**Hand-over note, customer visit: coolant distribution unit**

A data-centre builder needs a floor-standing coolant distribution unit to stand beside a row of liquid-cooled racks. It circulates 25% propylene glycol through the servers' cold plates and gives the heat to facility water. The two liquids must never mix.

**Duty, day and night**
- At least 1,000 kW, with facility water at 35 °C and coolant leaving at 45 °C or less.
- At least 1,000 l/min of coolant with 2 bar left for the racks, even with a pump stopped.
- Facility water can spare 1.5 bar across the unit.
- Coolant filtered to 50 micron, and never colder than the room's dew point. Room air reaches 35 °C.
- Plant rating 10 bar on both sides. The racks' couplings bear only 6.9 bar.

**Site**
- Four DN125 ASME Class 150 connections from above; 400 V three-phase, 63 A, also from above.
- Room for 2.4 m wide, 1.6 m deep, 2.4 m high, with 1.2 m aisles front and rear.
- Moved by fork lift, then held by four M16 floor anchors. They want 1,800 kg dry or less, to suit the trucks on most sites.

**Service**
- A pump or a coolant filter must come out while the racks stay cooled. A standby unit covers other planned stops.
- Anything shut off by hand needs 250 N at most, and must survive a careless 400 N.
- Leaks must be caught and reported.

**Business**
We expect 300 a year. It is a middle-priced product: uptime sells it, but buyers do compare prices. We are a sheet-metal and stainless pipework shop. Our laser stops at 20 mm plate, and nothing over 300 mm long fits the tumbler.

The designer's answer:

## What the duty means in litres and bar

I size for 1,200 kW and 1,250 l/min, so that the 1,000 kW and 1,000 l/min are not the limit. The coolant then warms by 1,200 / (20.8 l/s × 4.0 kJ/l·K) = 14 K. In a DN125 pipe of 133.3 bore it moves at 1.49 m/s.

The load cases are:
- 10 bar in both loops, tested at 15
- the whole unit on two forks
- one pump line open while the other carries the full flow
- 400 N on a hand lever

## Choices that set the layout

| Question | Taken | Rejected, and why |
|---|---|---|
| Pumps | Two, each able to give the full flow | Three at half flow: a third DN125 line at the same 390 pitch makes the cabinet 2,518 wide, over 2,400. Smaller lines might fit, but add a third set of seals and filters. |
| Exchangers | Three brazed plate units of 400 kW | Two give 800 kW. A gasketed frame opens for cleaning, but has a long gasket round every plate. |
| Shut-off valves | Lugged butterfly valves, each flange screwed on by itself | Wafer valves are lighter, but the same bolts hold both flanges, so a line can't be opened behind one. |
| Water control | Butterfly valve of 80 bore | A 125 bore has 2.4 times the area and takes about a sixth of the pressure, so most of its stroke would hardly change the flow. |

The exchangers fill the left half and the pumps the right. Coolant headers run along the back and water headers along the front, so the two sets of exchanger ports face apart. All four risers end in flanges 15 above the roof.

## The coolant's way round

Return coolant passes the exchangers and a suction header. Each pump line then has a shut-off valve, pump, check valve, 50 micron cartridge and second shut-off valve.

From the pump's 3.8 bar, the exchangers take (25 / 38.9)² = 0.41 bar and the cartridge (75 / 155.7)² = 0.23 (m³/h over Kv). After valves and pipe I estimate 2.5 bar left for the racks.

The check valve's spring presses with 19.5 mm × 0.56 N/mm = 11 N. With about 9 N of moving weight over the 105 bore, it opens at 20 / 8,659 = 0.0023 MPa, or 0.023 bar.

A relief valve lifts at 6 bar, under the couplings' 6.9, and drains to the make-up tank. A bypass opens at 3.5 bar difference, so a pump still has flow when the racks shut.

## Getting a pump out from under its filter

Each filter stands above its pump. A 40 × 40 post between the pumps holds both filters by ears, 10 clear of the pumps' feet. With the bolts out and the 5 mm shims pulled, a pump drops away from its pipework and slides forward on rails whose tops lie 4 above the sill.

A cartridge is 450 long. Lifted clear of its housing, its top reaches 1,901, below the rear riser rail at 1,918 and the roof fans' guards at 1,965.

## Pressure walls

Headers are 168 × 3.5 pipe and filter shells 219 × 4. The shell's plain hoop stress at 10 bar is 1 × 211 / 8 = 26 MPa, and more beside the outlet. The lids use the laser's full 20 mm: 1.24 × (119.5 / 20)² = 44 MPa at the centre, to which the bolts' pull and the ports add; how much has to be worked out. The headers' 12 mm caps see 1.24 × (80.5 / 12)² = 56 MPa. Branches are smaller than their headers, so that the milled saddle keeps a sound edge to weld.

## A base that forks can lift

Two 120 high channel skids have two fork openings of 210 × 60, 800 apart. Forks 120 wide fit them with their outer edges 830 to 1,010 apart, as on ordinary carriages; openings 1,360 apart would need at least 1,390. A third opening in the middle would let forks lift off balance and tip the unit. A cross channel over each opening lets a fork of any length lift on its web.

The exchangers, 330 kg at 440 left of the middle, balance the pumps, 278 kg at 540 right of it: 145 against 150 kg·m. With all the rest I estimate the centre of mass within 50 of the middle, even with one pump out, so it lies well between the forks. Box-section bearers carry the machines. The exchangers put about 2,750 N on the 80 wide bearer, which bends it to about 25 MPa. The posts carry the roof, the electrical box and the hung risers, but no pump or exchanger.

## Drips, heat and electrics

A stainless tray lies under the pipework. Its drain stands 3 proud, so a leak wets the sensing rope before it runs off.

Motors and drives lose about 2 kW. At an estimated 300 l/s through the slotted rear panels and two roof fans, the air warms by 2,000 / (0.3 × 1,150) = 6 K. The drives sit in a closed box behind the door, with its own fans and filters.

## Pieces and how they are made

| Pieces | Material | Process and what it asks |
|---|---|---|
| Skids, sills, end and top rails | S235, 4 and 5 mm | Laser, fold, MAG weld, powder coat; bend radius of one thickness |
| Bearers, bars, other rails, filter post | S235 stock sections | Saw, drill in a jig where needed, weld |
| Posts, roof, panels, door | DC01, 1.5 to 2.5 mm | Laser, fold, powder coat; slotted panels on the turret |
| Tray, tank | 304, 2 mm | Laser, fold, TIG; open troughs with welded ends |
| Headers, risers, shells | 316 pipe | Saw, hole-saw, purged TIG, passivate |
| Lids, rings, floors | 316 plate | Laser, drill, tap; flat gasket faces |
| Valve bodies, discs | 316 | Investment cast, then machined; 1,500 lugged bodies a year carry the die |
| Check valve bodies | 316 | Forged with 5° draft, then turned |
| Valve stems | 420 | Turned, squared, hardened, ground |
| Liners; gaskets | EPDM | Moulded; die-cut |

Bought: pumps, exchangers, cartridges, flanges, elbows, grooved couplings, vessel, actuator, sensors, drives, controller, screen, locks and hinges. Cut sheet edges are brushed, as most sheets are too long for the tumbler.

## Order of assembly

1. Weld the base, slide in the tray, bolt on the bearers.
2. Set exchangers and pumps loose on shims.
3. Couple the welded headers; add valves, filters, strainer and risers. Only then tighten the feet.
4. Fit the tank and test both loops at 15 bar, with the relief valve's boss plugged and the vessel shut off.
5. Raise the posts, lower in the wired electrical box, fit the top frame and hang the risers from it.
6. Fit roof, door and panels.
7. For transport, slide one pump out again onto its pallet and cap the open flanges.

## Check against the brief

| Target | Verdict |
|---|---|
| 1,000 kW, coolant at 45 °C or less | 3 × 400 = 1,200 kW rated; about 40 °C estimated; to be tested |
| 1,000 l/min, 2 bar for the racks, one pump | 1,250 l/min and 2.5 bar estimated with a clean cartridge, to be changed before dirt takes the spare 0.5; to be tested |
| 1.5 bar on the water side | About 1.1 estimated; to be tested |
| Liquids kept apart | **Missed if a plate cracks:** separate circuits, with single brazed plates between; to be tested at 15 bar. A plate that cracks later would mix them. Double-wall plates would let the leak out instead, but cost heat transfer, mass and price; how much has to be worked out. Does the buyer want them? |
| 50 micron | Met by the cartridge's rating |
| Above dew point; room at 35 °C | Sensor and control valve fitted; air about 41 °C round the drives' box, whose own rise has to be worked out; drives rated to 50; to be tested |
| 10 bar; couplings at 6.9 | To be tested at 15 bar; relief set at 6 |
| Connections and supply | Met: DN125 Class 150; with one pump at full power, 18.5 kW draws about 31 A at a power factor of 0.85. Two would come near 63 A, so the drives need a joint limit |
| 2.4 × 1.6 × 2.4 m | Met: 2,128 × 1,414 × 2,078 over screws, bezel and glands |
| 1,800 kg dry | **Missed: 1,866 kg** |
| Fork lift, four M16 anchors | Anchor holes provided, but reached only from the unit's sides; a way to those beside a rack has to be found. Fork openings suit ordinary carriages; lift to be tested |
| Pump or filter out while running, 1.2 m aisles | Room met: pump 815 long, door swings about 0.95 m. **Filter missed:** its lid is too long a reach by hand. Changeover to be tested |
| 250 N by hand, 400 N careless | Turning force to be tested. At 400 N the lever sees 40 MPa, where 304 yields at about 210, and the stem 185 MPa in shear, where 420 hardened to a yield of 500 bears about 290. The plunger's pin takes 400 × 258 / 70 = 1,470 N, and its bending has to be worked out; the screw heads that stop the lever are to be tested |
| Leaks caught and reported | Tray and rope fitted; to be tested |
| Middle price at 300 a year | Not costed; parts and hours must be priced before release |

**What the choices cost**
- The unit is 66 kg over the mass target, and the lugged valves and pipe supports are part of that. Shipped whole, it would need a larger truck on some sites. One pump therefore travels bolted by its feet to its own 1,200 × 800 pallet, which leaves 1,866 − 139 = 1,727 kg to lift, still to be weighed with the lids' swing arms on, and adds a leak check on site. The miss stays open: will the buyer take a pump shipped apart? If not, the 66 kg and the arms' mass must come off.
- Cleaning the water strainer stops the unit, so the standby takes over.
- The 24 l expansion vessel suits a short rack loop; a long one needs its own.
- The flow meters want 1.5 m of straight site pipe above the roof; the buyer must say whether there is room.
- The filter lids lie about 0.7 m in from the rear panels, a long reach for a 12 kg lid. A swing arm must lift it off its ribs' depth of 50 and carry it; its path past the pipes has to be worked out.

**Open points**
- The model that follows still lacks the lids' swing arms, a way to the anchors beside a rack, and double-wall plates. The arms, the way to the anchors and the pricing hold up its release, as do the buyer's answers on the plates and the mass.

design.py (build123d, millimetres) builds the pieces and their assembly, and ends with product, the parts list, where each made piece names the folder of its shop programs. Its other words: bodies: what moves as one, the first standing still; joins: how the copies of a body hold; joints: a tree, each at 0 in the pose drawn; stops: copies that meet at the end of a range; springs: their two ends; cables: drawn only; order: each copy with the way it comes from, and how far; show: about six seconds of the product at work; yearly: how many are made in a year; spec: the ratings, loads, sizes and flows of such a product. Part 1 of 3:

FILE: design.py
"""Floor-standing liquid-to-liquid coolant distribution unit, 1,200 kW."""
from collections import defaultdict
from contextlib import contextmanager
from math import copysign, radians, sin, sqrt, tan

from build123d import *


# Cabinet. The sheets' cut edges are brushed, which breaks them 0.2 to 0.5; they are drawn square
WIDTH, DEPTH, HEIGHT = 2120, 1400, 2050
BASE, RIM, SEAM, GAP = 120, 70, 1113, 3
POST, CENTRE_POST = 70, 72
PANEL_T, POST_T, TRAY_T, ROOF_T, RAIL_T, SKID_T = 1.5, 2, 2, 2.5, 4, 5  # every bend's inside radius is one thickness
STANDOFF, LIP, RETURN, CLINCH_HOLE, TOOTHED, WASHER_T = 20, 55, 17, 8.75, 0.7, 1.6
REBATE = PANEL_T + STANDOFF
SCREW_IN, SCREW_PITCH = 30, 520
UPPER_SCREWS, LOWER_SCREWS = 1520, 590  # height of the middle of each panel's four screws
RAIL_HIGH, RAIL_WIDE, RAIL_SCREW = 100, 45, 80
SKID_IN, SKID_FLANGE, FORK_PITCH, FORK = 70, 65, 800, (210, 60)
CROSS, SILL_DRIP = (220, 55), 20  # a channel over each fork; how far the sills reach past the skids, over the tray
BOLT_Y, BEAM_X, MIDDLE_BOLTS = 650, 860, (-315, -190)
ROOM_SENSOR_Z, ROOM_SENSOR_SCREWS = 1420, 95
WIDE, NARROW = 100, 80
BEARERS = {-BEAM_X: WIDE, -172: NARROW, 349: WIDE, 658: WIDE, BEAM_X: WIDE}
BOLT_PITCH = {WIDE: 54, NARROW: 40}
BEARER_HIGH, BEARER_WALL, BEARER_R, BAR = 60, 6, 10, (80, 15)
NUT_ACCESS = 32  # the way into a beam for a weld nut and its electrode
WELD_NUT = (19, 9.5)  # DIN 928 M12, which has no pilot and seats on a plain clearance hole
VENT, VENT_PITCH, VENT_COUNT = (100, 5), (110, 10), (7, 44)
ROOF_FANS, ROOF_FAN, ROOF_FAN_SCREWS = ((330, 225), (650, 225)), (225, 80), 170
GUARD_WIRE, GUARD_PITCH = 2, 8
HANGER_IN, HANGER_D, HANGER_HEAD, HANGER_SLOT = 44, 9, 13, (16, 5)  # the pins that the panels hang on
HANGER_SEAT, HANGER_LIFT = 9.5, 2.4  # from the panel's face to its slots; what frees it
HALF_W, HALF_D, EAVES = WIDTH / 2, DEPTH / 2, HEIGHT - RIM
INNER_X, INNER_Y, CEILING = HALF_W - REBATE, HALF_D - REBATE, HEIGHT - ROOF_T
BAY_X = (HALF_W - POST + CENTRE_POST / 2) / 2
PANEL_W, SIDE_W = HALF_W - POST - CENTRE_POST / 2 - 2 * GAP, DEPTH - 2 * POST - 2 * GAP
UPPER, LOWER = (SEAM + GAP / 2, EAVES - GAP), (BASE, SEAM - GAP / 2)
SCREW_Z = [z + s * SCREW_PITCH / 2 for z in (LOWER_SCREWS, UPPER_SCREWS) for s in (-1, 1)]
POST_SCREW_Z = (BASE + RAIL_SCREW, CEILING - RAIL_SCREW)
LIP_X = [s * (BAY_X + k * (PANEL_W / 2 - SCREW_IN)) for s in (-1, 1) for k in (-1, 1)]
LIP_Y, RAIL_LONG = SIDE_W / 2 - SCREW_IN, 2 * (INNER_Y - 2 * RAIL_T)
BEARER_TOP = BASE + RAIL_T + BEARER_HIGH
BED, BEAM_LOW = BEARER_TOP + BAR[1], CEILING - RAIL_T - BEARER_HIGH
FORK_TOP = (BASE + FORK[1]) / 2
TRAY_Z, TRAY_X = FORK_TOP + SKID_T, (-INNER_X, 955)
TRAY = (TRAY_X[1] - TRAY_X[0], DEPTH - 2 * (SKID_IN + SKID_FLANGE) - 10, 23)
TRAY_DRAIN, TRAY_SCREW_Y = (-960, 450), 300

# Door
SCREEN_AT, BEZEL, WINDOW = (506, 1700), (280, 230, 10), (212, 159)
BEZEL_R, WINDOW_R = 2, 3.5  # the window's round corners
SCREEN_SCREWS, GLASS = (248, 198), (220, 167)
LOCK_X, LOCK_Z = 922, (1295, 1745)
HINGE_Z, HINGE_SCREW_X, HINGE_PITCH = (1221, 1866), 62, 52
PIVOT, LEAF_SCREW_X, LEAF_PITCH = (46, -HALF_D + 7), 79, 16
LEAF_SCREWS = [(LEAF_SCREW_X, z + s * LEAF_PITCH / 2) for z in HINGE_Z for s in (-1, 1)]
CAM_REACH, CAM_W, CAM_T, CAM_SQUARE, CAM_LEAD, CAM_RAMP = 32, 22, 4, 8, 3, 25
DOOR_RETURN, DOOR_SEAL = 15.5, (20, 22.5)  # shutting squeezes it by 2.5, which the cams' ramps draw in
SEAL_X, SEAL_Z = (95, 984), (1121, 1935)

# Electrical box
BOX_W, BOX_D, BOX_Z, BOX_T, BOX_FOLD = 976, 290, (1120, 1940), 2, 26
BOX_BACK, BOX_Y = -INNER_Y + BOX_D - BOX_T, -INNER_Y + BOX_D / 2
DRIVE_X, DRIVE_Z, DRIVE, DRIVE_SCREWS = (225, 450), 1500, (200, 220, 420), (160, 440)
DIN_X, DIN_Z, DIN_LONG, DIN_SCREWS = 750, (1720, 1420), 350, 326
GLAND_X, CABLE_ENTRY, DATA_ENTRY = (680, 760), (600, -435), (530, -435)
FAN_D, FAN_SCREWS, INLET_Z, OUTLET_Z, LOUVRE = 116, 105, (1235, 1395), (1665, 1825), (150, 24)
FLOOR_GLAND_X = (*[x + 80 for x in DRIVE_X], GLAND_X[1])  # the motors' cables drop straight from the drives
EARTH_X, EARTH_Z, BASE_EARTH, ROOF_EARTH = (640, 840), 1870, (540, -620), (690, -430)
EARTH_WAYS = range(EARTH_X[0] + 30, EARTH_X[1] - 29, 20)  # each earth wire has a terminal to itself

# Pipework: stainless pipe as (outside, wall)
DN80, DN125, DN150, DN200 = (88.9, 5.5), (139.7, 3.2), (168, 3.5), (219, 4)
FLANGE_D, FLANGE_T, FLANGE_PCD, SETBACK = 254, 24, 215.9, 3  # ASME B16.5 Class 150 DN125
GROOVE_D, GROOVE_W, GROOVE_IN, COUPLING_GAP = 84.9, 7.9, 15.9, 2  # AWWA C606 DN80
G_HALF, G_PITCH, G_DRILL = 20.955, 1.814, 19.15  # ISO 228 G1/2
G_THREE_QUARTERS = 26.441  # ISO 228 G3/4
BOSS_HIGH, BOSS_HOLE, BOSS_SPIGOT, BOSS_THREAD, RING_T = 30, 25, 5, 18, 2
HOLE_SAWS = {"Stub": 76, "Branch": 133, "Vessel valve": 32}
BOSSES = {"Boss": (32, BOSS_HOLE, G_HALF, G_DRILL), "Vessel boss": (40, HOLE_SAWS["Vessel valve"], G_THREE_QUARTERS, 24.65)}  # outside, hole, thread, drill
GASKET_T, JOINT = 3, 2.5  # as cut, as squeezed
BRANCH, STUB, NOZZLE, SPOOL, ELBOW = 255, 155, 195, 55, 127  # from the axis to each end, but the spool from end to end
SLIP_ON = DN125[0] + 2  # a flange's bore takes pipe at its largest; all other plates are set on the pipes' ends
BOLTS = {"Flange bolt": 75, "Valve bolt": 130, "Check bolt": 170, "Lug bolt": 50}  # lengths, M20
RIBBED = {"Frame bolt": 30, "Roof bolt": 25, "Foot bolt": 40}  # lengths, M12
CAP_T, RISER_BOSS, STAND_REACH, ANGLE, CABLE_ANGLE = 12, 300, 80, (65, 7), (50, 4)
COLLAR, FLOAT_HOLE = (190, 10), 18  # the half ring that a riser hangs by; an M12 hole with room to align the pipes
VESSEL_X, VESSEL_D, VESSEL_VALVE, STAY_Z, STAY_T = -690, 280, 60, 175, 5

# Butterfly valves: EN 558 series 20 with an ISO 5211 F07 top, lugged to isolate, a wafer of reduced bore to control
VALVE_LONG, VALVE_D, VALVE_TOP, VALVE_FOOT, VALVE_NECK, LUG_D, LUG_LONG = 56, 172, 165, 120, 36, 36, 44
VALVE_BORE, CONTROL_BORE, WAFER_D, NOSE_D = 125, 80, 195, 16  # a wafer, or its noses, reach to the flange bolts, which centre it
LINER_T, LINER_LIP, LINER_RECESS, LINER_FLAT, LINER_FIT, BITE = 8, 160, 3, 35, 1, 0.6
PAD_D, PAD_T, PAD_PCD = 90, 10, 70
STEM_D, STEM_SQUARE, STEM_PLAY, PIN_D, PIN_PITCH = 20, 14, 0.06, 6, 44
STEM_FLATS = STEM_SQUARE - 0.1  # the middle of d11, for an actuator's H11 socket
HUB_D, PIN_LONG = 32, 30
BUSH_D, BUSH_LONG, BUSH_Z, STEM_RING_ROOM, PLUG_LONG = 23, 30, 75, 3, 8  # ISO 3547 bushes
STEM_FOOT = BUSH_Z + BUSH_LONG
QUADRANT_T, LEVER_T, LEVER_LONG, NOTCH_R, PLUNGER_LIFT = 4, 12, 270, 70, 6
OVERTRAVEL = 2  # degrees past the last notches, so that the plunger finds them before the lever meets its stops
LEVER_Z = VALVE_TOP + QUADRANT_T + 1
STEM_TOP = LEVER_Z + LEVER_T - 0.5

# Check valve: DIN 3202 K4 wafer
CHECK_LONG, CHECK_BORE, CHECK_ROOM, CHECK_SEAT, CHECK_LIFT = 90, 105, 160, 12, 28
FORGE_DRAFT, FORGE_STOCK, SEAT_D = 5, 2, 132
POPPET, SEAL_WASHER, GUIDE, GUIDE_PLAY, SPINDLE_D, COLLAR_D = (116, 8), (96, 3), (164, 8), 0.5, 12, 20
CLIP_Z, CLIP_D, CLIP_T, CLIP_GROOVE = 84, 168, 2.5, 2.7
GUIDE_Z, POPPET_TOP = CLIP_Z - GUIDE[1], JOINT + POPPET[1]
GUIDE_BUSH, BUSH_SPIGOT, BUSH_FLANGE = (21, 30), 18, (30, 3)
SPINDLE_LONG, COLLAR_TOP = CHECK_LONG - CHECK_SEAT - 2, CLIP_Z - GUIDE_BUSH[1] - CHECK_LIFT - CHECK_SEAT
SPRING_D, SPRING_WIRE, SPRING_FREE = 26, 1.6, 70
SPRING_FITTED = GUIDE_Z - BUSH_FLANGE[1] - CHECK_SEAT - POPPET_TOP

# Filter and strainer housings, measured from the lower flange
FLOOR_Z, FLOOR_D, NECK_RIM, SHELL_DRAIN, CARTRIDGE_D, CARTRIDGE = 220, 228, 40, 25, 168, 450
LID_D, LID_T, LID_PCD, LID_PORTS, HANDLE_X = 310, 20, 270, 90, 85
END_GASKET, END_JOINT = 6, 4.8  # as cut, as squeezed
LID_Z, STRAINER_LID_Z, NOZZLE_DROP = FLOOR_Z + CARTRIDGE + 2 * END_JOINT, 815, 160
NOZZLE_Z, STRAINER_NOZZLE_Z = LID_Z - NOZZLE_DROP, STRAINER_LID_Z - NOZZLE_DROP
SHELL_BORE, BASKET_Z, BASKET = DN200[0] - 2 * DN200[1], 535, 270
RIB, RIB_LAND, RIB_PLAY = (20, 50, 4), 15, 1
EAR_REACH, EAR_W, FILTER_POST, POST_CAP = 160, 44, (40, 5), (120, 50)

# Pumps, exchangers and tank
PUMP_X, SHAFT_HIGH, OUTLET_HIGH, PUMP_FEET, FOOT_T, SHIM = (345, 735), 200, 250, (280, 380), 22, 5
PUMP_RAIL, PUMP_RAIL_END, POST_X = (40, 25), -630, sum(PUMP_X) / 2  # on its rails a pump slides out over the sill
EXCHANGER_X, EXCHANGER, PORT_PITCH, PORT_LONG = (-760, -440, -120), (304, 320, 694), (180, 567), 55
EXCHANGER_FEET, LEG_T = (200, 380), 12
TANK, TANK_T, TANK_Y, TANK_FEET = (600, 260, 195), 2, -520, 140
TANK_BOSSES, FILL_PUMP_X, FILL_PUMP_SCREWS = (-230, -140, -50), 130, 110
TANK_SPAN, TANK_LIFT, TANK_OUTLET = list(BEARERS)[1] + BEAM_X, 10, 25
OVERFLOW, OVERFLOW_Y, FREEBOARD = (33.7, 2), 70, 15

# Where the pipework lies
REAR_Y, STRAINER_X, RETURN_X, OUTLET_X, SUPPLY_X, PORT_Z = 500, -890, -370, -160, 190, HEIGHT + 15
LOW_Z = BED + PUMP_RAIL[1] + SHIM + SHAFT_HIGH
HIGH_Z = LOW_Z + PORT_PITCH[1]
EXCHANGER_Y = REAR_Y - STUB - COUPLING_GAP - PORT_LONG - EXCHANGER[1] / 2
FRONT_Y = 2 * EXCHANGER_Y - REAR_Y
VALVE_Y = REAR_Y - BRANCH - VALVE_LONG / 2
PUMP_Y = VALVE_Y - VALVE_LONG / 2 - NOZZLE
CHECK_Z = LOW_Z + OUTLET_HIGH + JOINT
FILTER_Z, STRAINER_Z = CHECK_Z + CHECK_LONG + JOINT, LOW_Z + BRANCH + JOINT
SUPPLY_Z, CONTROL_Z = FILTER_Z + NOZZLE_Z, HIGH_Z + BRANCH + VALVE_LONG / 2
POST_TOP = FILTER_Z + FLOOR_Z - 2 * CAP_T - SHIM
INLET_X, INLET_ELBOW_Z = STRAINER_X + NOZZLE + VALVE_LONG + SPOOL + ELBOW, STRAINER_Z + STRAINER_NOZZLE_Z
STAND_HOLES, CABLE_Y, CABLE_RAIL_LONG = 190, -120, 2 * BEAM_X + WIDE
TOP_BEAMS, RISER_RAIL_X, RAIL_BOLT = (-BEAM_X, 15), (-BEAM_X - WIDE / 2, SUPPLY_X + 110), 40
RAIL_SEATS = [y - DN125[0] / 2 - RAIL_BOLT for y in (FRONT_Y, REAR_Y)]
BEARER_SEATS = [y + s * pitch / 2 for y, pitch in ((FRONT_Y, STAND_HOLES), (REAR_Y, STAND_HOLES), (TANK_Y, TANK_FEET)) for s in (-1, 1)] + [CABLE_Y]
UP, DOWN, FRONT, REAR, LEFT, RIGHT = (0, 0, 1), (0, 0, -1), (0, -1, 0), (0, 1, 0), (-1, 0, 0), (1, 0, 0)
COOLANT_STUBS = [("Stub", x - PORT_PITCH[0] / 2, FRONT) for x in EXCHANGER_X]
WATER_STUBS = [("Stub", x + PORT_PITCH[0] / 2, REAR) for x in EXCHANGER_X]
PUMP_BRANCHES = [("Branch", x, FRONT) for x in PUMP_X]
HEADERS = {  # ends, y, z, and each outlet as (what is welded or screwed on, x, way)
    "Suction header": ((-930, 900), REAR_Y, LOW_Z, COOLANT_STUBS + PUMP_BRANCHES + [("Drain cock", 60, DOWN), ("Fill valve", 110, UP)]),
    "Return header": ((-930, -60), REAR_Y, HIGH_Z, COOLANT_STUBS + [("Branch", RETURN_X, UP), ("Vessel valve", VESSEL_X, UP), ("Sensor", -200, UP), ("Hose elbow", -120, UP)]),
    "Supply header": ((90, 860), REAR_Y, SUPPLY_Z, PUMP_BRANCHES + [("Branch", SUPPLY_X, UP), ("Sensor", 480, UP), ("Relief valve", 540, UP), ("Conductivity probe", 600, UP), ("Bypass valve", 190, DOWN)]),
    "Inlet header": ((-985, 45), FRONT_Y, LOW_Z, WATER_STUBS + [("Branch", STRAINER_X, UP), ("Drain cock", -500, DOWN)]),
    "Outlet header": ((-738, 45), FRONT_Y, HIGH_Z, WATER_STUBS + [("Branch", OUTLET_X, UP), ("Sensor", -450, FRONT)]),
}
RISERS = {  # x, y, lower end, what its boss carries and where that looks; the flow meters sit in the straight pipes that come from the site
    "Return riser": (RETURN_X, REAR_Y, HIGH_Z + BRANCH - SETBACK, "Flow meter", -90),
    "Supply riser": (SUPPLY_X, REAR_Y, SUPPLY_Z + BRANCH - SETBACK, "Sensor", 0),
    "Inlet riser": (INLET_X, FRONT_Y, INLET_ELBOW_Z + ELBOW, "Flow meter", -90),
    "Outlet riser": (OUTLET_X, FRONT_Y, CONTROL_Z + VALVE_LONG / 2 + SETBACK, "Sensor", 0),
}
SHELLS = {  # ends, and each hole as (what is welded on, z, way)
    "Shell": ((FLOOR_Z, LID_Z - JOINT - LID_T), [("Branch", NOZZLE_Z, RIGHT), ("Boss", FLOOR_Z + SHELL_DRAIN, LEFT)]),
    "Strainer shell": ((FLOOR_Z, BASKET_Z - CAP_T), [("Boss", FLOOR_Z + SHELL_DRAIN, FRONT)]),
    "Strainer head": ((BASKET_Z, STRAINER_LID_Z - JOINT - LID_T), [("Branch", STRAINER_NOZZLE_Z, RIGHT)]),
}
PLUG_HIGH = {"Sensor": 48, "Conductivity probe": 48, "Flow meter": 80}
HOSE_TAIL = (35, 23)  # how far it reaches, and how high it lies on its fitting
FILL_BEND, RELIEF_BEND = 50, 100  # the hoses' least bend radii
CUT = Mode.SUBTRACT


def at(x=0, y=0, z=0, way=UP, across=None):
    """A place whose z points along way."""
    return Plane((x, y, z), x_dir=across or (REAR if way[0] else RIGHT), z_dir=way).location


def disc(d, z0, z1, mode=Mode.ADD):
    with Locations((0, 0, (z0 + z1) / 2)):
        Cylinder(d / 2, abs(z1 - z0), mode=mode)


def block(l, w, z0, z1, x=0, y=0, mode=Mode.ADD):
    with Locations((x, y, (z0 + z1) / 2)):
        Box(l, w, abs(z1 - z0), mode=mode)


def holes(d, places, reach=8):
    with Locations(*places):
        disc(d, -reach, reach, CUT)


def hexagon(flats, z0, z1):
    extrude(Pos(0, 0, z0) * regular_hexagon(flats), z1 - z0)


def regular_hexagon(flats):
    with BuildSketch() as sketch:
        RegularPolygon(flats / 2, 6, major_radius=False)
    return sketch.sketch


def grid(l, w):
    return [Pos(a * l / 2, b * w / 2) for a in (-1, 1) for b in (-1, 1)]


def circle(pcd, count=8):
    return [Rot(0, 0, (k + 0.5) * 360 / count) * Pos(pcd / 2, 0) for k in range(count)]


def folded(t, *points):
    """The section of sheet folded at right angles; the metal lies left of the points."""
    points = [Vector(p) for p in points]
    lefts = [Vector(a.Y - b.Y, b.X - a.X).normalized() * (t / 2) for a, b in zip(points, points[1:])]
    with BuildSketch() as sketch:
        with BuildLine():
            FilletPolyline([p + a + b for p, a, b in zip(points, [Vector()] + lefts, lefts + [Vector()])], radius=1.5 * t)
        trace(line_width=t)
    return sketch.sketch


def pan(l, w, deep, t, closed=False):
    """A sheet on z = 0 with its four edges folded up; closed corners meet."""
    with BuildPart() as part:
        for turn, span, long in ((0, l, w), (90, w, l)):
            section = folded(t, (-span / 2, deep), (-span / 2, 0), (span / 2, 0), (span / 2, deep))
            extrude(Rot(0, 0, turn) * (Plane.XZ * section), long / 2 - 2.5 * t, both=True)
            if closed:
                with Locations(Rot(0, 0, turn), Rot(0, 0, turn + 180)):
                    block(t, long - 2 * t - 0.4, 4 * t, deep, x=(span - t) / 2)
    return part.part


def make_ring(d, bore, t, pattern=(), hole=0):
    with BuildPart() as part:
        disc(d, 0, t)
        if bore:
            disc(bore, 0, t, CUT)
        if pattern:
            holes(hole, pattern, t)
    return part.part


def make_pipe(size, length):
    return make_ring(size[0], size[0] - 2 * size[1], length)


# ---- Base and frame

def make_skid():
    with BuildPart() as part:
        extrude(Plane.YZ * folded(SKID_T, (SKID_FLANGE, BASE), (0, BASE), (0, 0), (SKID_FLANGE, 0)), HALF_W, both=True)
        with Locations(at(z=BASE / 2, way=FRONT)), GridLocations(FORK_PITCH, 0, 2, 1):
            Box(*FORK, 3 * SKID_T, mode=CUT)
        holes(22, [(s * (HALF_W - 35), 38) for s in (-1, 1)])  # M16 bolts into flush floor anchors
    return part.part


def make_cross_member():
    """A fork of any length lifts on its web, and the tray lies on top"""
    half, low = CROSS[0] / 2, FORK_TOP - CROSS[1]
    with BuildPart() as part:
        extrude(Plane.XZ * folded(SKID_T, (-half, low), (-half, FORK_TOP), (half, FORK_TOP), (half, low)), HALF_D - SKID_IN - SKID_T, both=True)
    return part.part


def bolt_pairs(xs):
    return [x + s * BOLT_PITCH[BEARERS[x]] / 2 for x in xs for s in (-1, 1)]


TOP_BOLTS = bolt_pairs((-BEAM_X, BEAM_X)) + list(MIDDLE_BOLTS)
ROOF_BOLTS = [Pos(s * x, -s * BOLT_Y, HEIGHT) for s in (1, -1) for x in TOP_BOLTS]


def make_rail(length, wide, high, screws, bolts=()):
    """An angle behind the posts' lips, which are screwed to it"""
    with BuildPart() as part:
        extrude(Plane.YZ * folded(RAIL_T, (0, high), (0, 0), (wide, 0)), length / 2, both=True)
        holes(CLINCH_HOLE, [at(x, 0, high - RAIL_HIGH + RAIL_SCREW, FRONT) for x in screws])
        if bolts:
            holes(13.5, [(x, INNER_Y - BOLT_Y) for x in bolts])
    return part.part


def make_sill(hand=1):
    return make_rail(2 * INNER_X, SKID_IN + SKID_FLANGE + SILL_DRIP - REBATE, RAIL_HIGH, LIP_X, [hand * x for x in bolt_pairs(BEARERS)])


def make_top_rail():
    return make_rail(2 * INNER_X, RAIL_WIDE, RAIL_HIGH, LIP_X, [-x for x in TOP_BOLTS])


def make_end_rail():
    return make_rail(RAIL_LONG, RAIL_WIDE, RAIL_HIGH - RAIL_T, (-LIP_Y, -TRAY_SCREW_Y, TRAY_SCREW_Y, LIP_Y))

def make_bearer(wide=WIDE):
    """Box section, its ends cut back so that a spanner reaches the nuts"""
    with BuildPart() as part:
        with BuildSketch(Plane.XZ):
            with Locations((0, BEARER_HIGH / 2)):
                RectangleRounded(wide, BEARER_HIGH, BEARER_R)
                RectangleRounded(wide - 2 * BEARER_WALL, BEARER_HIGH - 2 * BEARER_WALL, BEARER_R - BEARER_WALL, mode=CUT)
        extrude(amount=RAIL_LONG / 2, both=True)
        for s in (-1, 1):
            split(bisect_by=Plane((0, s * RAIL_LONG / 2, 0), z_dir=(0, -s, -1)))
        holes(13.5, grid(BOLT_PITCH[wide], 2 * BOLT_Y))
        holes(6, [(0, y, BEARER_HIGH) for y in BEARER_SEATS])  # M6
        holes(13.5, [(0, y, BEARER_HIGH) for y in RAIL_SEATS])
        holes(NUT_ACCESS, [(0, y) for y in RAIL_SEATS])
    return part.part

def make_bar(xs, pitch):
    """A flat bar across the bearers"""
    with BuildPart() as part:
        block(xs[-1] - xs[0] + pitch + 80, BAR[0], 0, BAR[1], x=(xs[0] + xs[-1]) / 2)
    return part.part


def make_exchanger_bar():
    with BuildPart() as part:
        add(make_bar(EXCHANGER_X, EXCHANGER_FEET[0]))
        holes(12, [(x + s * EXCHANGER_FEET[0] / 2, 0) for x in EXCHANGER_X for s in (-1, 1)], BAR[1])  # M12
    return part.part


def make_pump_bar():
    return make_bar(PUMP_X, PUMP_FEET[0])


def make_pump_rail():
    end = PUMP_Y + BAR[0] / 2
    with BuildPart() as part:
        block(PUMP_RAIL[0], end - PUMP_RAIL_END, 0, PUMP_RAIL[1], y=(end + PUMP_RAIL_END) / 2)
        holes(12, [(0, PUMP_Y), (0, PUMP_Y - PUMP_FEET[1])], PUMP_RAIL[1])  # M12
    return part.part


def make_filter_post():
    """It carries both filters, so that a pump comes out from under its own"""
    side, wall = FILTER_POST
    with BuildPart() as part:
        with BuildSketch():
            RectangleRounded(side, side, wall + 3)
            RectangleRounded(side - 2 * wall, side - 2 * wall, 3, mode=CUT)
        extrude(amount=POST_TOP - BED)
    return part.part


CAP_BOLTS = [(s * (POST_X - PUMP_X[0] - EAR_REACH), 0) for s in (-1, 1)]


def make_post_cap():
    with BuildPart() as part:
        block(*POST_CAP, 0, CAP_T)
        holes(12, [(0, 0), *CAP_BOLTS], CAP_T)  # a vent for the weld, and two M12
    return part.part


def make_trough(size, t):
    l, w, deep = size
    with BuildPart() as part:
        extrude(Plane.YZ * folded(t, (-w / 2, deep), (-w / 2, 0), (w / 2, 0), (w / 2, deep)), l / 2, both=True)
    return part.part


def make_tray():
    with BuildPart() as part:
        with Locations((sum(TRAY_X) / 2, 0)):
            add(make_trough(TRAY, TRAY_T))
        holes(BOSS_HOLE, [TRAY_DRAIN])
    return part.part


def make_tray_end(high=TRAY[2]):
    with BuildPart() as part:
        block(TRAY[1] + 2 * TRAY_T, high, 0, TRAY_T, y=high / 2)
    return part.part


def make_tray_front():
    """The tray slides in from the left, and this end is screwed to the end rail"""
    with BuildPart() as part:
        add(make_tray_end(POST_SCREW_Z[0] - TRAY_Z + 15))
        holes(8, [(s * TRAY_SCREW_Y, POST_SCREW_Z[0] - TRAY_Z) for s in (-1, 1)])
    return part.part


HANGER_Z = [top - PANEL_T - HANGER_D / 2 for _, top in (LOWER, UPPER)]
HANGER_OFF = HANGER_IN - SCREW_IN


def make_post(section, lips, door=False):
    """Behind the door, the first lip takes the electrical box's screws in place of standoffs. Each lip's x points to its free edge."""
    with BuildPart() as part:
        extrude(Pos(0, 0, BASE) * folded(POST_T, *section), EAVES - BASE, dir=UP)
        for z in SCREW_Z:
            holes(6.6 if door and z > SEAM else CLINCH_HOLE, [Pos(0, 0, z) * lips[0]])
            holes(CLINCH_HOLE, [Pos(0, 0, z) * lips[1]])
        holes(6.6, [Pos(0, 0, z) * lip for lip in lips for z in POST_SCREW_Z])
        holes(6, [Pos(0, 0, z) * lip * Pos(HANGER_OFF, 0) for lip in lips for z in HANGER_Z if not (door and lip is lips[0] and z > SEAM)])
    return part.part


def make_corner_post(door=False):
    step, screw = REBATE - POST_T, POST + GAP + SCREW_IN
    half = [(-POST - LIP, step), (-POST, step), (-POST, 0)]
    return make_post(half + [(0, 0)] + [(-y, -x) for x, y in reversed(half)], [at(-screw, REBATE, 0, FRONT, LEFT), at(-REBATE, screw, 0, RIGHT)], door)


def make_sensor_post():
    with BuildPart() as part:
        add(make_corner_post())
        holes(4.5, [at(0, POST / 2, ROOM_SENSOR_Z + s * ROOM_SENSOR_SCREWS / 2, RIGHT) for s in (-1, 1)])
    return part.part


def make_centre_post(door=False):
    step, side = REBATE - POST_T, CENTRE_POST / 2
    half = [(-side - LIP, step), (-side, step), (-side, 0)]
    with BuildPart() as part:
        add(make_post(half + [(-x, y) for x, y in reversed(half)], [at(s * (side + GAP + SCREW_IN), REBATE, 0, FRONT, (s, 0, 0)) for s in (1, -1)], door))
        if door:
            holes(5.5, [at(x, REBATE, z, FRONT) for x, z in LEAF_SCREWS])
    return part.part


def make_roof():
    """Its corners are welded shut and dressed; they are drawn as folded, with their reliefs"""
    with BuildPart() as part:
        add(Pos(0, 0, HEIGHT) * Rot(180, 0, 0) * pan(WIDTH, DEPTH, RIM, ROOF_T, closed=True))
        holes(13.5, ROOF_BOLTS)
        holes(FLANGE_D + 20, [(x, y, HEIGHT) for x, y, *_ in RISERS.values()])
        holes(32.5, [(*p, HEIGHT) for p in (CABLE_ENTRY, DATA_ENTRY)])
        holes(6, [(*ROOF_EARTH, HEIGHT)])
        holes(5.5, [Pos(*fan, HEIGHT) * p for fan in ROOF_FANS for p in grid(ROOF_FAN_SCREWS, ROOF_FAN_SCREWS)])
        with BuildSketch(Plane.XY.offset(CEILING)), Locations(*ROOF_FANS):  # the fans' grilles
            for y in range(-96, 97, 8):
                long = round(sqrt((ROOF_FAN[0] / 2 - 6) ** 2 - y ** 2)) - 3
                with Locations([(s * (long / 2 + 3), y) for s in (-1, 1)]):
                    SlotOverall(long, VENT[1])
        extrude(amount=ROOF_T, mode=CUT)
    return part.part


# ---- Panels and door: each lies on its face, with y as its height above the floor

def make_panel(wide, span, screws):
    with BuildPart() as part:
        with Locations((0, sum(span) / 2)):
            add(pan(wide, span[1] - span[0], RETURN, PANEL_T))
        holes(8, [Pos(0, screws) * p for p in grid(wide - 2 * SCREW_IN, SCREW_PITCH)])
        with BuildSketch(Plane.XZ.offset(-span[1])), Locations([(s * (wide / 2 - HANGER_IN), HANGER_SEAT) for s in (-1, 1)]):
            SlotOverall(*HANGER_SLOT)  # it hangs by these while its screws are out
        extrude(amount=PANEL_T, mode=CUT)
    return part.part


def make_upper_panel(wide=PANEL_W):
    return make_panel(wide, UPPER, UPPER_SCREWS)


def make_lower_panel(wide=PANEL_W):
    return make_panel(wide, LOWER, LOWER_SCREWS)


def make_lower_rear_panel():
    """The cabinet's air comes in here, passes the motors, and leaves by the fans in the roof"""
    with BuildPart() as part:
        add(make_lower_panel())
        with BuildSketch(), Locations((0, LOWER_SCREWS)), GridLocations(*VENT_PITCH, *VENT_COUNT):
            SlotOverall(*VENT)
        extrude(amount=PANEL_T, mode=CUT)
    return part.part


def make_door():
    with BuildPart() as part:
        with Locations((0, sum(UPPER) / 2)):
            add(pan(PANEL_W, UPPER[1] - UPPER[0], DOOR_RETURN, PANEL_T))
        with Locations((BAY_X, 0)):
            with Locations((-SCREEN_AT[0], SCREEN_AT[1])):
                block(GLASS[0] + 2, GLASS[1] + 2, 0, PANEL_T, mode=CUT)
                holes(4.5, grid(*SCREEN_SCREWS))
            with Locations([(-LOCK_X, z) for z in LOCK_Z]):
                add(double_d(22.5, 20.2, 0, PANEL_T), mode=CUT)
            holes(4.5, [(-HINGE_SCREW_X, z + s * HINGE_PITCH / 2) for z in HINGE_Z for s in (-1, 1)])
        with Locations([(PANEL_W / 2, z) for z in HINGE_Z]):
            block(3 * PANEL_T, 36, 4.5, DOOR_RETURN, mode=CUT)  # room for the hinges
    return part.part


def double_d(d, flats, z0, z1):
    with BuildPart() as part:
        disc(d, z0, z1)
        block(d, flats, z0, z1, mode=Mode.INTERSECT)
    return part.part


def make_bezel():
    with BuildPart() as part:
        with BuildSketch():
            RectangleRounded(*BEZEL[:2], BEZEL_R)
            RectangleRounded(*WINDOW, WINDOW_R, mode=CUT)
        extrude(amount=BEZEL[2])
        chamfer(part.edges().group_by(Axis.Z)[-1], 1)
        holes(4, grid(*SCREEN_SCREWS), 6)  # M4
        holes(3.3, grid(*SCREEN_SCREWS), 7.5)
    return part.part


def make_cam(ramped=True):
    """Both sides are ramped, to draw the door in whichever way it turns"""
    with BuildPart() as part:
        with BuildSketch():
            with Locations((CAM_REACH / 2 - CAM_W / 4, 0)):
                SlotOverall(CAM_REACH + CAM_W / 2, CAM_W)
            Rectangle(CAM_SQUARE + 0.3, CAM_SQUARE + 0.3, mode=CUT)
        extrude(amount=CAM_T)
        if ramped:
            for s in (-1, 1):
                split(bisect_by=Plane(Pos(0, s * CAM_W / 2, CAM_LEAD) * Rot(s * CAM_RAMP, 0, 0)))
    return part.part


# ---- Electrical box

BOX_SCREWS = [(x, z) for x in LIP_X[2:] for z in SCREW_Z[2:]]
UNIT_SCREWS = [(x + p.position.X, DRIVE_Z + p.position.Y) for x in DRIVE_X for p in grid(*DRIVE_SCREWS)]
RAIL_SCREWS = [(DIN_X + s * DIN_SCREWS / 2, z) for z in DIN_Z for s in (-1, 1)]


BOX_X = (BAY_X - BOX_W / 2, BAY_X + BOX_W / 2)
BOX_INLETS, BOX_OUTLETS = [at(BOX_X[0], BOX_Y, z, LEFT) for z in INLET_Z], [at(BOX_X[1], BOX_Y, z, RIGHT) for z in OUTLET_Z]


def make_box():
    """Its front edges lie flush with those of its top and floor, as one face for the door's seal."""
    (left, right), back = BOX_X, BOX_BACK + BOX_T
    with BuildPart() as part:
        section = folded(BOX_T, (HALF_W - POST - LIP, -INNER_Y), (right, -INNER_Y), (right, back), (left, back), (left, -INNER_Y), (SEAL_X[0] + DOOR_SEAL[0] + 3, -INNER_Y))
        extrude(Pos(0, 0, BOX_Z[0]) * section, BOX_Z[1] - BOX_Z[0], dir=UP)
        for z in BOX_Z:
            block(BOX_W, 5 * BOX_T, z - BOX_FOLD, z + BOX_FOLD, BAY_X, -INNER_Y, CUT)
        holes(CLINCH_HOLE, [at(x, -INNER_Y, z, FRONT) for x, z in BOX_SCREWS] + [at(x, back, z, FRONT) for x, z in UNIT_SCREWS + RAIL_SCREWS])
        holes(6.4, [at(x, -INNER_Y, z, FRONT) for x, z in LEAF_SCREWS])
        holes(6, [at(x, back, EARTH_Z, FRONT) for x in EARTH_X])
        holes(FAN_D, BOX_INLETS + BOX_OUTLETS)
        for d, seats in ((5.5, BOX_INLETS), (3.8, BOX_OUTLETS)):
            holes(d, [seat * p for seat in seats for p in grid(FAN_SCREWS, FAN_SCREWS)])
    return part.part


BOX_END_Y = BOX_Y - BOX_T / 2


def make_box_end(glands):
    """Floor or top, with its rims down and no opening but the glands'. Its corners are welded shut; they are drawn as folded"""
    with BuildPart() as part:
        add(pan(BOX_W - 2 * BOX_T, BOX_D - BOX_T, BOX_FOLD, BOX_T, closed=True))
        holes(32.5, [(x - BAY_X, BOX_END_Y - y) for x, y in glands])
    return part.part


def make_box_top():
    return make_box_end([(x, BOX_Y) for x in GLAND_X] + [CABLE_ENTRY, DATA_ENTRY])


def make_box_floor():
    return make_box_end([(x, BOX_Y) for x in FLOOR_GLAND_X])


# ---- Pipework

def hole_for(outlet):
    return HOLE_SAWS.get(outlet, BOSS_HOLE)


def make_header(name):
    (x0, x1), _, _, outlets = HEADERS[name]
    with BuildPart() as part:
        with Locations(at(x0, way=RIGHT)):
            add(make_pipe(DN150, x1 - x0))
        for outlet, x, way in outlets:
            with Locations(at(x, way=way)):
                disc(hole_for(outlet), 0, DN150[0], CUT)
    return part.part


def make_saddled(size, length, run):
    """A pipe along z whose foot fits on a larger one that runs along x."""
    with BuildPart() as part:
        add(make_pipe(size, length))
        Cylinder(run[0] / 2, run[0], rotation=(0, 90, 0), mode=CUT)
    return part.part


def make_branch():
    return make_saddled(DN125, BRANCH - SETBACK, DN150)


def make_nozzle():
    return make_saddled(DN125, NOZZLE - SETBACK, DN200)


def make_stub():
    with BuildPart() as part:
        add(make_saddled(DN80, STUB, DN150))
        with Locations((0, 0, STUB - GROOVE_IN - GROOVE_W)):
            add(make_ring(DN80[0], GROOVE_D, GROOVE_W), mode=CUT)
    return part.part


def riser_length(name):
    return PORT_Z - SETBACK - RISERS[name][2]


def make_riser(name):
    with BuildPart() as part:
        add(make_pipe(DN125, riser_length(name)))
        holes(BOSS_HOLE, [at(DN125[0] / 2, 0, riser_length(name) - RISER_BOSS, RIGHT)])
    return part.part


def make_spool():
    return make_pipe(DN125, SPOOL - SETBACK)


def make_header_cap():
    return make_ring(176, 0, CAP_T)


def make_boss(kind):
    outside, hole, thread_d, drill = BOSSES[kind]
    with BuildPart() as part:
        disc(outside, 0, BOSS_HIGH)
        disc(hole - 0.2, -BOSS_SPIGOT, 0)
        disc(drill, -BOSS_SPIGOT, BOSS_HIGH, CUT)
        disc(thread_d, BOSS_HIGH - BOSS_THREAD, BOSS_HIGH, CUT)
    return part.part


def make_gasket():
    return make_ring(196, 141, GASKET_T)


def make_stand():
    high = LOW_Z - DN150[0] / 2 - BEARER_TOP - SKID_T
    with BuildPart() as part:
        extrude(Plane.XZ * folded(SKID_T, (-25, 0), (STAND_REACH / 2, 0), (STAND_REACH / 2, high), (STAND_REACH + 25, high)), 115, both=True)
        holes(6.6, [(0, s * STAND_HOLES / 2) for s in (-1, 1)])
        holes(11, [(STAND_REACH, s * (DN150[0] / 2 + 5), high) for s in (-1, 1)])
    return part.part


CLAMP_HOLES = [at(x + s * (DN125[0] / 2 + 5), 0, 0.6 * ANGLE[0], REAR) for x, *_ in RISERS.values() for s in (-1, 1)]


def make_angle(size, x0, x1):
    leg, t = size
    with BuildPart() as part:
        block(x1 - x0, leg, 0, t, (x0 + x1) / 2, leg / 2)
        block(x1 - x0, t, 0, leg, (x0 + x1) / 2, t / 2)
    return part.part


def make_riser_rail():
    with BuildPart() as part:
        add(make_angle(ANGLE, *RISER_RAIL_X))
        holes(FLOAT_HOLE, [(x, RAIL_BOLT) for x in TOP_BEAMS])
        holes(11, CLAMP_HOLES)
    return part.part


def make_cable_rail():
    with BuildPart() as part:
        add(make_angle(CABLE_ANGLE, -CABLE_RAIL_LONG / 2, CABLE_RAIL_LONG / 2))
        holes(6.6, [(s * BEAM_X, CABLE_ANGLE[0] / 2) for s in (-1, 1)])
    return part.part


def make_riser_collar():
    with BuildPart() as part:
        add(make_ring(COLLAR[0], DN125[0], COLLAR[1]))
        split(bisect_by=Plane.XZ.offset(20))
    return part.part


def make_vessel_stay():
    """A ring round the vessel, on an arm that is welded to the return riser."""
    reach = RETURN_X - VESSEL_X
    with BuildPart() as part:
        with BuildSketch():
            Circle(VESSEL_D / 2 + 25)
            Rectangle(reach, 80, align=(Align.MIN, Align.CENTER))
            Circle(VESSEL_D / 2 + 4, mode=CUT)
            with Locations((reach, 0)):
                Circle(DN125[0] / 2, mode=CUT)
        extrude(amount=STAY_T)
    return part.part


def make_shim():  # levels a pump or an exchanger to its pipes
    return make_ring(50, 14, SHIM)


# ---- Filter and strainer housings

def make_shell(name):
    (z0, z1), outlets = SHELLS[name]
    with BuildPart() as part:
        with Locations((0, 0, z0)):
            add(make_pipe(DN200, z1 - z0))
        for outlet, z, way in outlets:
            with Locations(at(z=z, way=way, across=UP)):
                disc(hole_for(outlet), 0, DN200[0], CUT)
    return part.part


def make_neck():
    return make_pipe(DN125, FLOOR_Z - CAP_T - SETBACK)


def make_neck_rim():  # welded from inside; it stands above what the drain leaves, and centres the cartridge
    return make_pipe(DN125, NECK_RIM)


def make_end_gasket():
    return make_ring(CARTRIDGE_D, DN125[0], END_GASKET)


def make_strainer_floor():
    return make_ring(FLOOR_D, hole_for("Branch"), CAP_T)

def make_filter_floor():
    """Its ear is bolted to the post."""
    with BuildPart() as part:
        with BuildSketch(), Locations((EAR_REACH / 2, 0)):
            SlotCenterToCenter(EAR_REACH, EAR_W)
        extrude(amount=CAP_T)
        add(make_strainer_floor())
        disc(hole_for("Branch"), 0, CAP_T, CUT)
        holes(FLOAT_HOLE, [(EAR_REACH, 0)], CAP_T)
    return part.part


def make_guide_rib():
    """Three on the floor lead the cartridge to its seat; three under the lid centre its top and hold the upper gasket."""
    wide, high, t = RIB
    with BuildPart() as part:
        with BuildSketch():
            Polygon((0, 0), (wide, 0), (wide, high), (wide - 2, high), (0, RIB_LAND), align=None)
        extrude(amount=t)
    return part.part


def make_basket_seat():
    return make_ring(FLOOR_D, CARTRIDGE_D + 6, CAP_T)


def make_lid_ring():
    return make_ring(LID_D, SHELL_BORE, LID_T, circle(LID_PCD), 12)  # M12


def make_lid_gasket():
    return make_ring(256, 222, GASKET_T)


def make_lid():
    with BuildPart() as part:
        add(make_ring(LID_D, 0, LID_T, circle(LID_PCD), 14))
        holes(G_HALF, [(0, s * LID_PORTS / 2) for s in (-1, 1)], LID_T)
    return part.part

# ---- Butterfly valve: flow along z, stem along y

def make_valve_body(bore=VALVE_BORE, drilled=True):
    """Each flange is screwed to the lugs by itself, so that a shut valve holds when the other one is taken off."""
    lugged = bore == VALVE_BORE
    lug, pcd = (LUG_D, FLANGE_PCD) if lugged else (NOSE_D, WAFER_D - NOSE_D)
    with BuildPart() as part:
        Cylinder(VALVE_D / 2, VALVE_LONG)
        with Locations(at(way=REAR)):
            for step in ((VALVE_NECK, -VALVE_FOOT, VALVE_TOP), (PAD_D, VALVE_TOP - PAD_T, VALVE_TOP)):
                disc(*step)
                fillet(part.edges(Select.NEW), 2)
        with BuildSketch():
            Circle(VALVE_D / 2)
            with Locations(circle(pcd - 25)):
                SlotCenterToCenter(25, lug)
            fillet([v for v in vertices() if abs(Vector(v).length - VALVE_D / 2) < 0.01 and abs(v.Y) > 1], 3)
        extrude(amount=LUG_LONG / 2, both=True)
        Cylinder(bore / 2 + LINER_T, VALVE_LONG, mode=CUT)
        holes(LINER_LIP + 2, [(0, 0, s * VALVE_LONG / 2) for s in (-1, 1)], LINER_RECESS)
        fillet([e for e in part.edges(Select.LAST).filter_by(GeomType.CIRCLE) if e.radius > LINER_LIP / 2 and abs(e.center().Z) < VALVE_LONG / 2 - 1], 0.8)
        if drilled:
            holes(BUSH_D, [at(way=REAR)], VALVE_TOP)
            holes(9, [at(0, VALVE_TOP, way=REAR) * p for p in circle(PAD_PCD, 4)], PAD_T)
        if drilled and lugged:
            holes(20, circle(FLANGE_PCD), VALVE_LONG)  # M20
    return part.part


def liner_flats(bore):
    return round(sqrt(bore ** 2 - LINER_FLAT ** 2))


def make_liner(bore=VALVE_BORE):
    """Its lips stand proud of the body and seal the flanges; its flats seal the disc's hub."""
    half = VALVE_LONG / 2 + 0.7
    with BuildPart() as part:
        disc(bore + 2 * LINER_T + LINER_FIT, -half, half)
        for s in (-1, 1):
            disc(LINER_LIP, s * (VALVE_LONG / 2 - LINER_RECESS), s * half)
        add(double_d(bore, liner_flats(bore), -half, half), mode=CUT)
        holes(STEM_D - 2 * LINER_FIT, [at(way=REAR)], bore)
    return part.part


def make_valve_disc(bore=VALVE_BORE, drilled=True):
    rim = bore / 2 + BITE
    with BuildPart() as part:
        with BuildSketch(Plane.XZ):
            Polygon((0, -7), (bore / 4, -7), (rim - 1, -3), (rim, -1.5), (rim, 1.5), (rim - 1, 3), (bore / 4, 7), (0, 7), align=None)
        revolve(axis=Axis.Z)
        with Locations(at(way=REAR)):
            disc(HUB_D, -rim - 5, rim + 5)
        fillet(part.edges(Select.NEW), 1)
        with GridLocations(0, PIN_PITCH, 1, 2):
            disc(16, -21, 0)
        fillet(part.edges(Select.NEW), 1)
        block(2 * rim, liner_flats(bore) + 2 * LINER_FIT, -rim, rim, mode=Mode.INTERSECT)
        if drilled:
            holes(STEM_D, [at(way=REAR)], rim)
            holes(PIN_D, [(0, s * PIN_PITCH / 2, HUB_D / 2) for s in (-1, 1)], PIN_LONG + 1)  # blind, so that nothing passes the shut disc
    return part.part


def make_stem():
    with BuildPart() as part:
        disc(STEM_D - STEM_PLAY, -STEM_FOOT, LEVER_Z)
        chamfer(part.edges().sort_by(Axis.Z)[0], 1)
        block(STEM_FLATS, STEM_FLATS, LEVER_Z, STEM_TOP)  # ISO 5211 square
        holes(PIN_D, [at(z=s * PIN_PITCH / 2, way=REAR) for s in (-1, 1)], STEM_D)
        holes(6, [(0, 0, STEM_TOP)], 12)  # M6
        holes(5, [(0, 0, STEM_TOP)], 16)
    return part.part


def make_quadrant():
    with BuildPart() as part:
        with BuildSketch():
            Circle(NOTCH_R + 15)
            with Locations((-15, -15)):
                Rectangle(2 * NOTCH_R, 2 * NOTCH_R, align=Align.MIN, mode=Mode.INTERSECT)
            Circle(PAD_D / 2 + 2)
            fillet(vertices(), 6)
        extrude(amount=QUADRANT_T)
        holes(STEM_D + 1, [(0, 0)])
        holes(9, circle(PAD_PCD, 4)[1::2])
        holes(6.5, PolarLocations(NOTCH_R, 5, 0, 90, endpoint=True).locations)
    return part.part


def make_lever():
    """As wide as makes it meet the quadrant's two screw heads, just past open and shut."""
    half = PAD_PCD / 2 * sin(radians(45 - OVERTRAVEL)) - 6.5
    with BuildPart() as part:
        with BuildSketch():
            Polygon((0, -half), (90, -half), (LEVER_LONG - 12, -12), (LEVER_LONG - 12, 12), (90, half), (0, half), align=None)
            Circle(23)
            with Locations((LEVER_LONG - 12, 0)):
                Circle(12)
        extrude(amount=LEVER_T)
        block(STEM_FLATS + 0.3, STEM_FLATS + 0.3, 0, LEVER_T, mode=CUT)
        holes(12, [(NOTCH_R, 0)], LEVER_T)  # M12
    return part.part


# ---- Check valve

def make_check_body(turned=True):
    """A forging, widest at its parting, where the flange bolts centre it."""
    slope, inlet = tan(radians(FORGE_DRAFT)), CHECK_BORE / 2 - FORGE_STOCK
    foot, floor, top = -FORGE_STOCK, CHECK_SEAT + FORGE_STOCK, CHECK_LONG + FORGE_STOCK
    rim = (WAFER_D - (top - foot) * slope) / 2
    with BuildPart() as part:
        with BuildSketch(Plane.XZ):
            Polygon((inlet, foot), (rim, foot), (WAFER_D / 2, CHECK_LONG / 2), (rim, top), (CHECK_ROOM / 2, top), (CHECK_ROOM / 2 - (top - floor) * slope, floor),
                    (inlet, floor), (inlet - 1, CHECK_SEAT / 2), align=None)
            fillet([v for v in vertices() if round(v.Y) in (foot, floor, top)], FORGE_STOCK)
        revolve(axis=Axis.Z)
        if turned:
            disc(WAFER_D + 2, 0, CHECK_LONG, Mode.INTERSECT)
            for step in ((CHECK_BORE, 0, top), (SEAT_D, CHECK_SEAT, top), (GUIDE[0], GUIDE_Z - GUIDE_PLAY, top), (CLIP_D, CLIP_Z, CLIP_Z + CLIP_GROOVE)):
                disc(*step, CUT)
    return part.part


def make_poppet():
    return make_ring(POPPET[0], SPINDLE_D + 0.2, POPPET[1])


def make_poppet_seal():
    return make_ring(POPPET[0], SPINDLE_D - 1, GASKET_T)


def make_seal_washer():
    return make_ring(SEAL_WASHER[0], 6.6, SEAL_WASHER[1])


def make_spindle():
    with BuildPart() as part:
        disc(SPINDLE_D - 0.1, 0, SPINDLE_LONG)
        disc(COLLAR_D, POPPET_TOP, COLLAR_TOP)
        holes(6, [(0, 0)], 12)  # M6
        holes(5, [(0, 0)], 16)
    return part.part


def make_guide_bush():
    """The spring keeps its flange against the guide; its end stops the lift."""
    return make_turned((BUSH_SPIGOT - 0.05, 0, GUIDE[1]), (BUSH_FLANGE[0], -BUSH_FLANGE[1], 0), (GUIDE_BUSH[0], GUIDE[1] - GUIDE_BUSH[1], 0), bore=SPINDLE_D)


def make_guide():
    with BuildPart() as part:
        add(make_ring(GUIDE[0] - 0.4, BUSH_SPIGOT, GUIDE[1]))
        with BuildSketch():
            Circle(72)
            Circle(20, mode=CUT)
            with PolarLocations(45, 3):
                Rectangle(90, 12, mode=CUT)
            fillet(vertices(), 5)
        extrude(amount=GUIDE[1], mode=CUT)
    return part.part


def make_spring():
    return make_ring(SPRING_D, SPRING_D - 2 * SPRING_WIRE, SPRING_FITTED)


# ---- Make-up tank, 30 litres

def make_tank_trough():
    with BuildPart() as part:
        add(make_trough(TANK, TANK_T))
        holes(OVERFLOW[0] + 0.3, [(0, OVERFLOW_Y)])
    return part.part


def make_overflow_pipe():
    """It stands in the tank's floor, and drops into the tray what the relief valve sends to a full tank."""
    return make_pipe(OVERFLOW, TANK_LIFT + TANK[2] - FREEBOARD)


def make_tank_end():
    with BuildPart() as part:
        extrude(Plane.XZ * folded(TANK_T, (TANK[0] / 2, TANK[2] + TANK_LIFT), (TANK[0] / 2, 0), (TANK_SPAN / 2 + 15, 0)), TANK[1] / 2 + 4, both=True)
        holes(7.5, [(TANK_SPAN / 2, s * TANK_FEET / 2) for s in (-1, 1)])
        holes(BOSS_HOLE, [at(TANK[0] / 2, 0, TANK_OUTLET, RIGHT)])
    return part.part


def make_tank_lid():
    with BuildPart() as part:
        block(TANK[0] + 12, TANK[1] + 16, 0, TANK_T)
        holes(BOSS_HOLE, [(x, 0) for x in TANK_BOSSES])
    return part.part


# ---- Bought units

def make_screw(d, length, head, high, shape):
    with BuildPart() as part:
        if shape == "hex":
            hexagon(head, 0, high)
        else:
            disc(head, 0, high)
            fillet(part.edges().sort_by(Axis.Z)[-1], high * (0.85 if shape == "button" else 0.1))
        disc(d, -length, 0)
        if shape != "hex":
            extrude(Pos(0, 0, high) * regular_hexagon(0.65 * d), -0.6 * high, mode=CUT)
    return part.part


def make_ribbed_bolt(kind):
    return make_turned((12, -RIBBED[kind], 0), (26, 0, 2.5), flats=(18, 2.5, 12))


def make_lock_nut(d, flats, high):
    return make_turned((0.9 * flats, high, high + 0.3 * d), bore=d, flats=(flats, 0, high))


def make_nut(d, flats, high):
    with BuildPart() as part:
        hexagon(flats, 0, high)
        disc(d, 0, high, CUT)
    return part.part


def make_weld_nut():
    side, high = WELD_NUT
    with BuildPart() as part:
        block(side, side, 0, high)
        disc(12, 0, high, CUT)
    return part.part


def make_turned(*steps, bore=0, flats=None):
    """A round unit from steps of (diameter, from, to), with a bore and a hexagon if it has them."""
    with BuildPart() as part:
        for step in steps:
            disc(*step)
        if flats:
            hexagon(*flats)
        if bore:
            holes(bore, [(0, 0)], 1000)
    return part.part


def make_fitting(*steps):
    return make_turned((G_HALF, -14, 0), *steps, flats=(27, 0, 10))


def make_drain_cock():
    with BuildPart() as part:
        add(make_fitting((28, 10, 45), (22, 45, 60)))
        with Locations(at(z=28, way=RIGHT)):
            disc(10, 0, 22)
            block(44, 10, 22, 27)
    return part.part


def make_angle_fitting(*steps):
    """A fitting with a hose tail along its x."""
    with BuildPart() as part:
        add(make_fitting((26, 10, 36), *steps))
        with Locations(at(z=HOSE_TAIL[1], way=RIGHT)):
            disc(16, 0, HOSE_TAIL[0])
    return part.part


def make_vessel_valve():
    with BuildPart() as part:
        add(make_turned((G_THREE_QUARTERS, -16, 0), (36, 10, VESSEL_VALVE), bore=16, flats=(36, 0, 10)))
        disc(G_THREE_QUARTERS, VESSEL_VALVE - BOSS_THREAD, VESSEL_VALVE, CUT)
        with Locations(at(z=28, way=REAR)):
            disc(22, 12, 38)
            disc(14, -40, -12)
    return part.part


def make_stay_trim():
    with BuildPart() as part:
        add(Pos(0, 0, -2) * make_ring(VESSEL_D + 20, VESSEL_D - 1, STAY_T + 4))
        add(make_ring(VESSEL_D + 20, VESSEL_D + 8, STAY_T), mode=CUT)
    return part.part


def make_vessel():
    with BuildPart() as part:
        disc(VESSEL_D, 30, 450)
        fillet(part.edges().filter_by(GeomType.CIRCLE), 90)
        add(make_turned((G_THREE_QUARTERS, -16, 0), (32, 10, 30), (286, 236, 244), (20, 450, 465), flats=(36, 0, 10)))
    return part.part


def make_flange():
    """The inner weld, which fills the room before the pipe's end, is drawn with it"""
    with BuildPart() as part:
        add(make_flanged(SLIP_ON, (164, -36, -FLANGE_T)))
        with Locations((0, 0, -SETBACK)):
            add(make_ring(SLIP_ON, DN125[0] - 2 * DN125[1], SETBACK))
    return part.part


def make_flanged(bore, neck):
    with BuildPart() as part:
        add(make_turned((185.7, -1.6, 0), (FLANGE_D, -FLANGE_T, -1.6), neck, bore=bore))
        holes(22, circle(FLANGE_PCD), FLANGE_T)
    return part.part


def make_elbow():
    with BuildPart() as part:
        with BuildSketch(Plane.YZ):
            Circle(DN125[0] / 2)
            Circle(DN125[0] / 2 - DN125[1], mode=CUT)
        revolve(axis=Axis((0, 0, ELBOW), FRONT), revolution_arc=90)
    return part.part
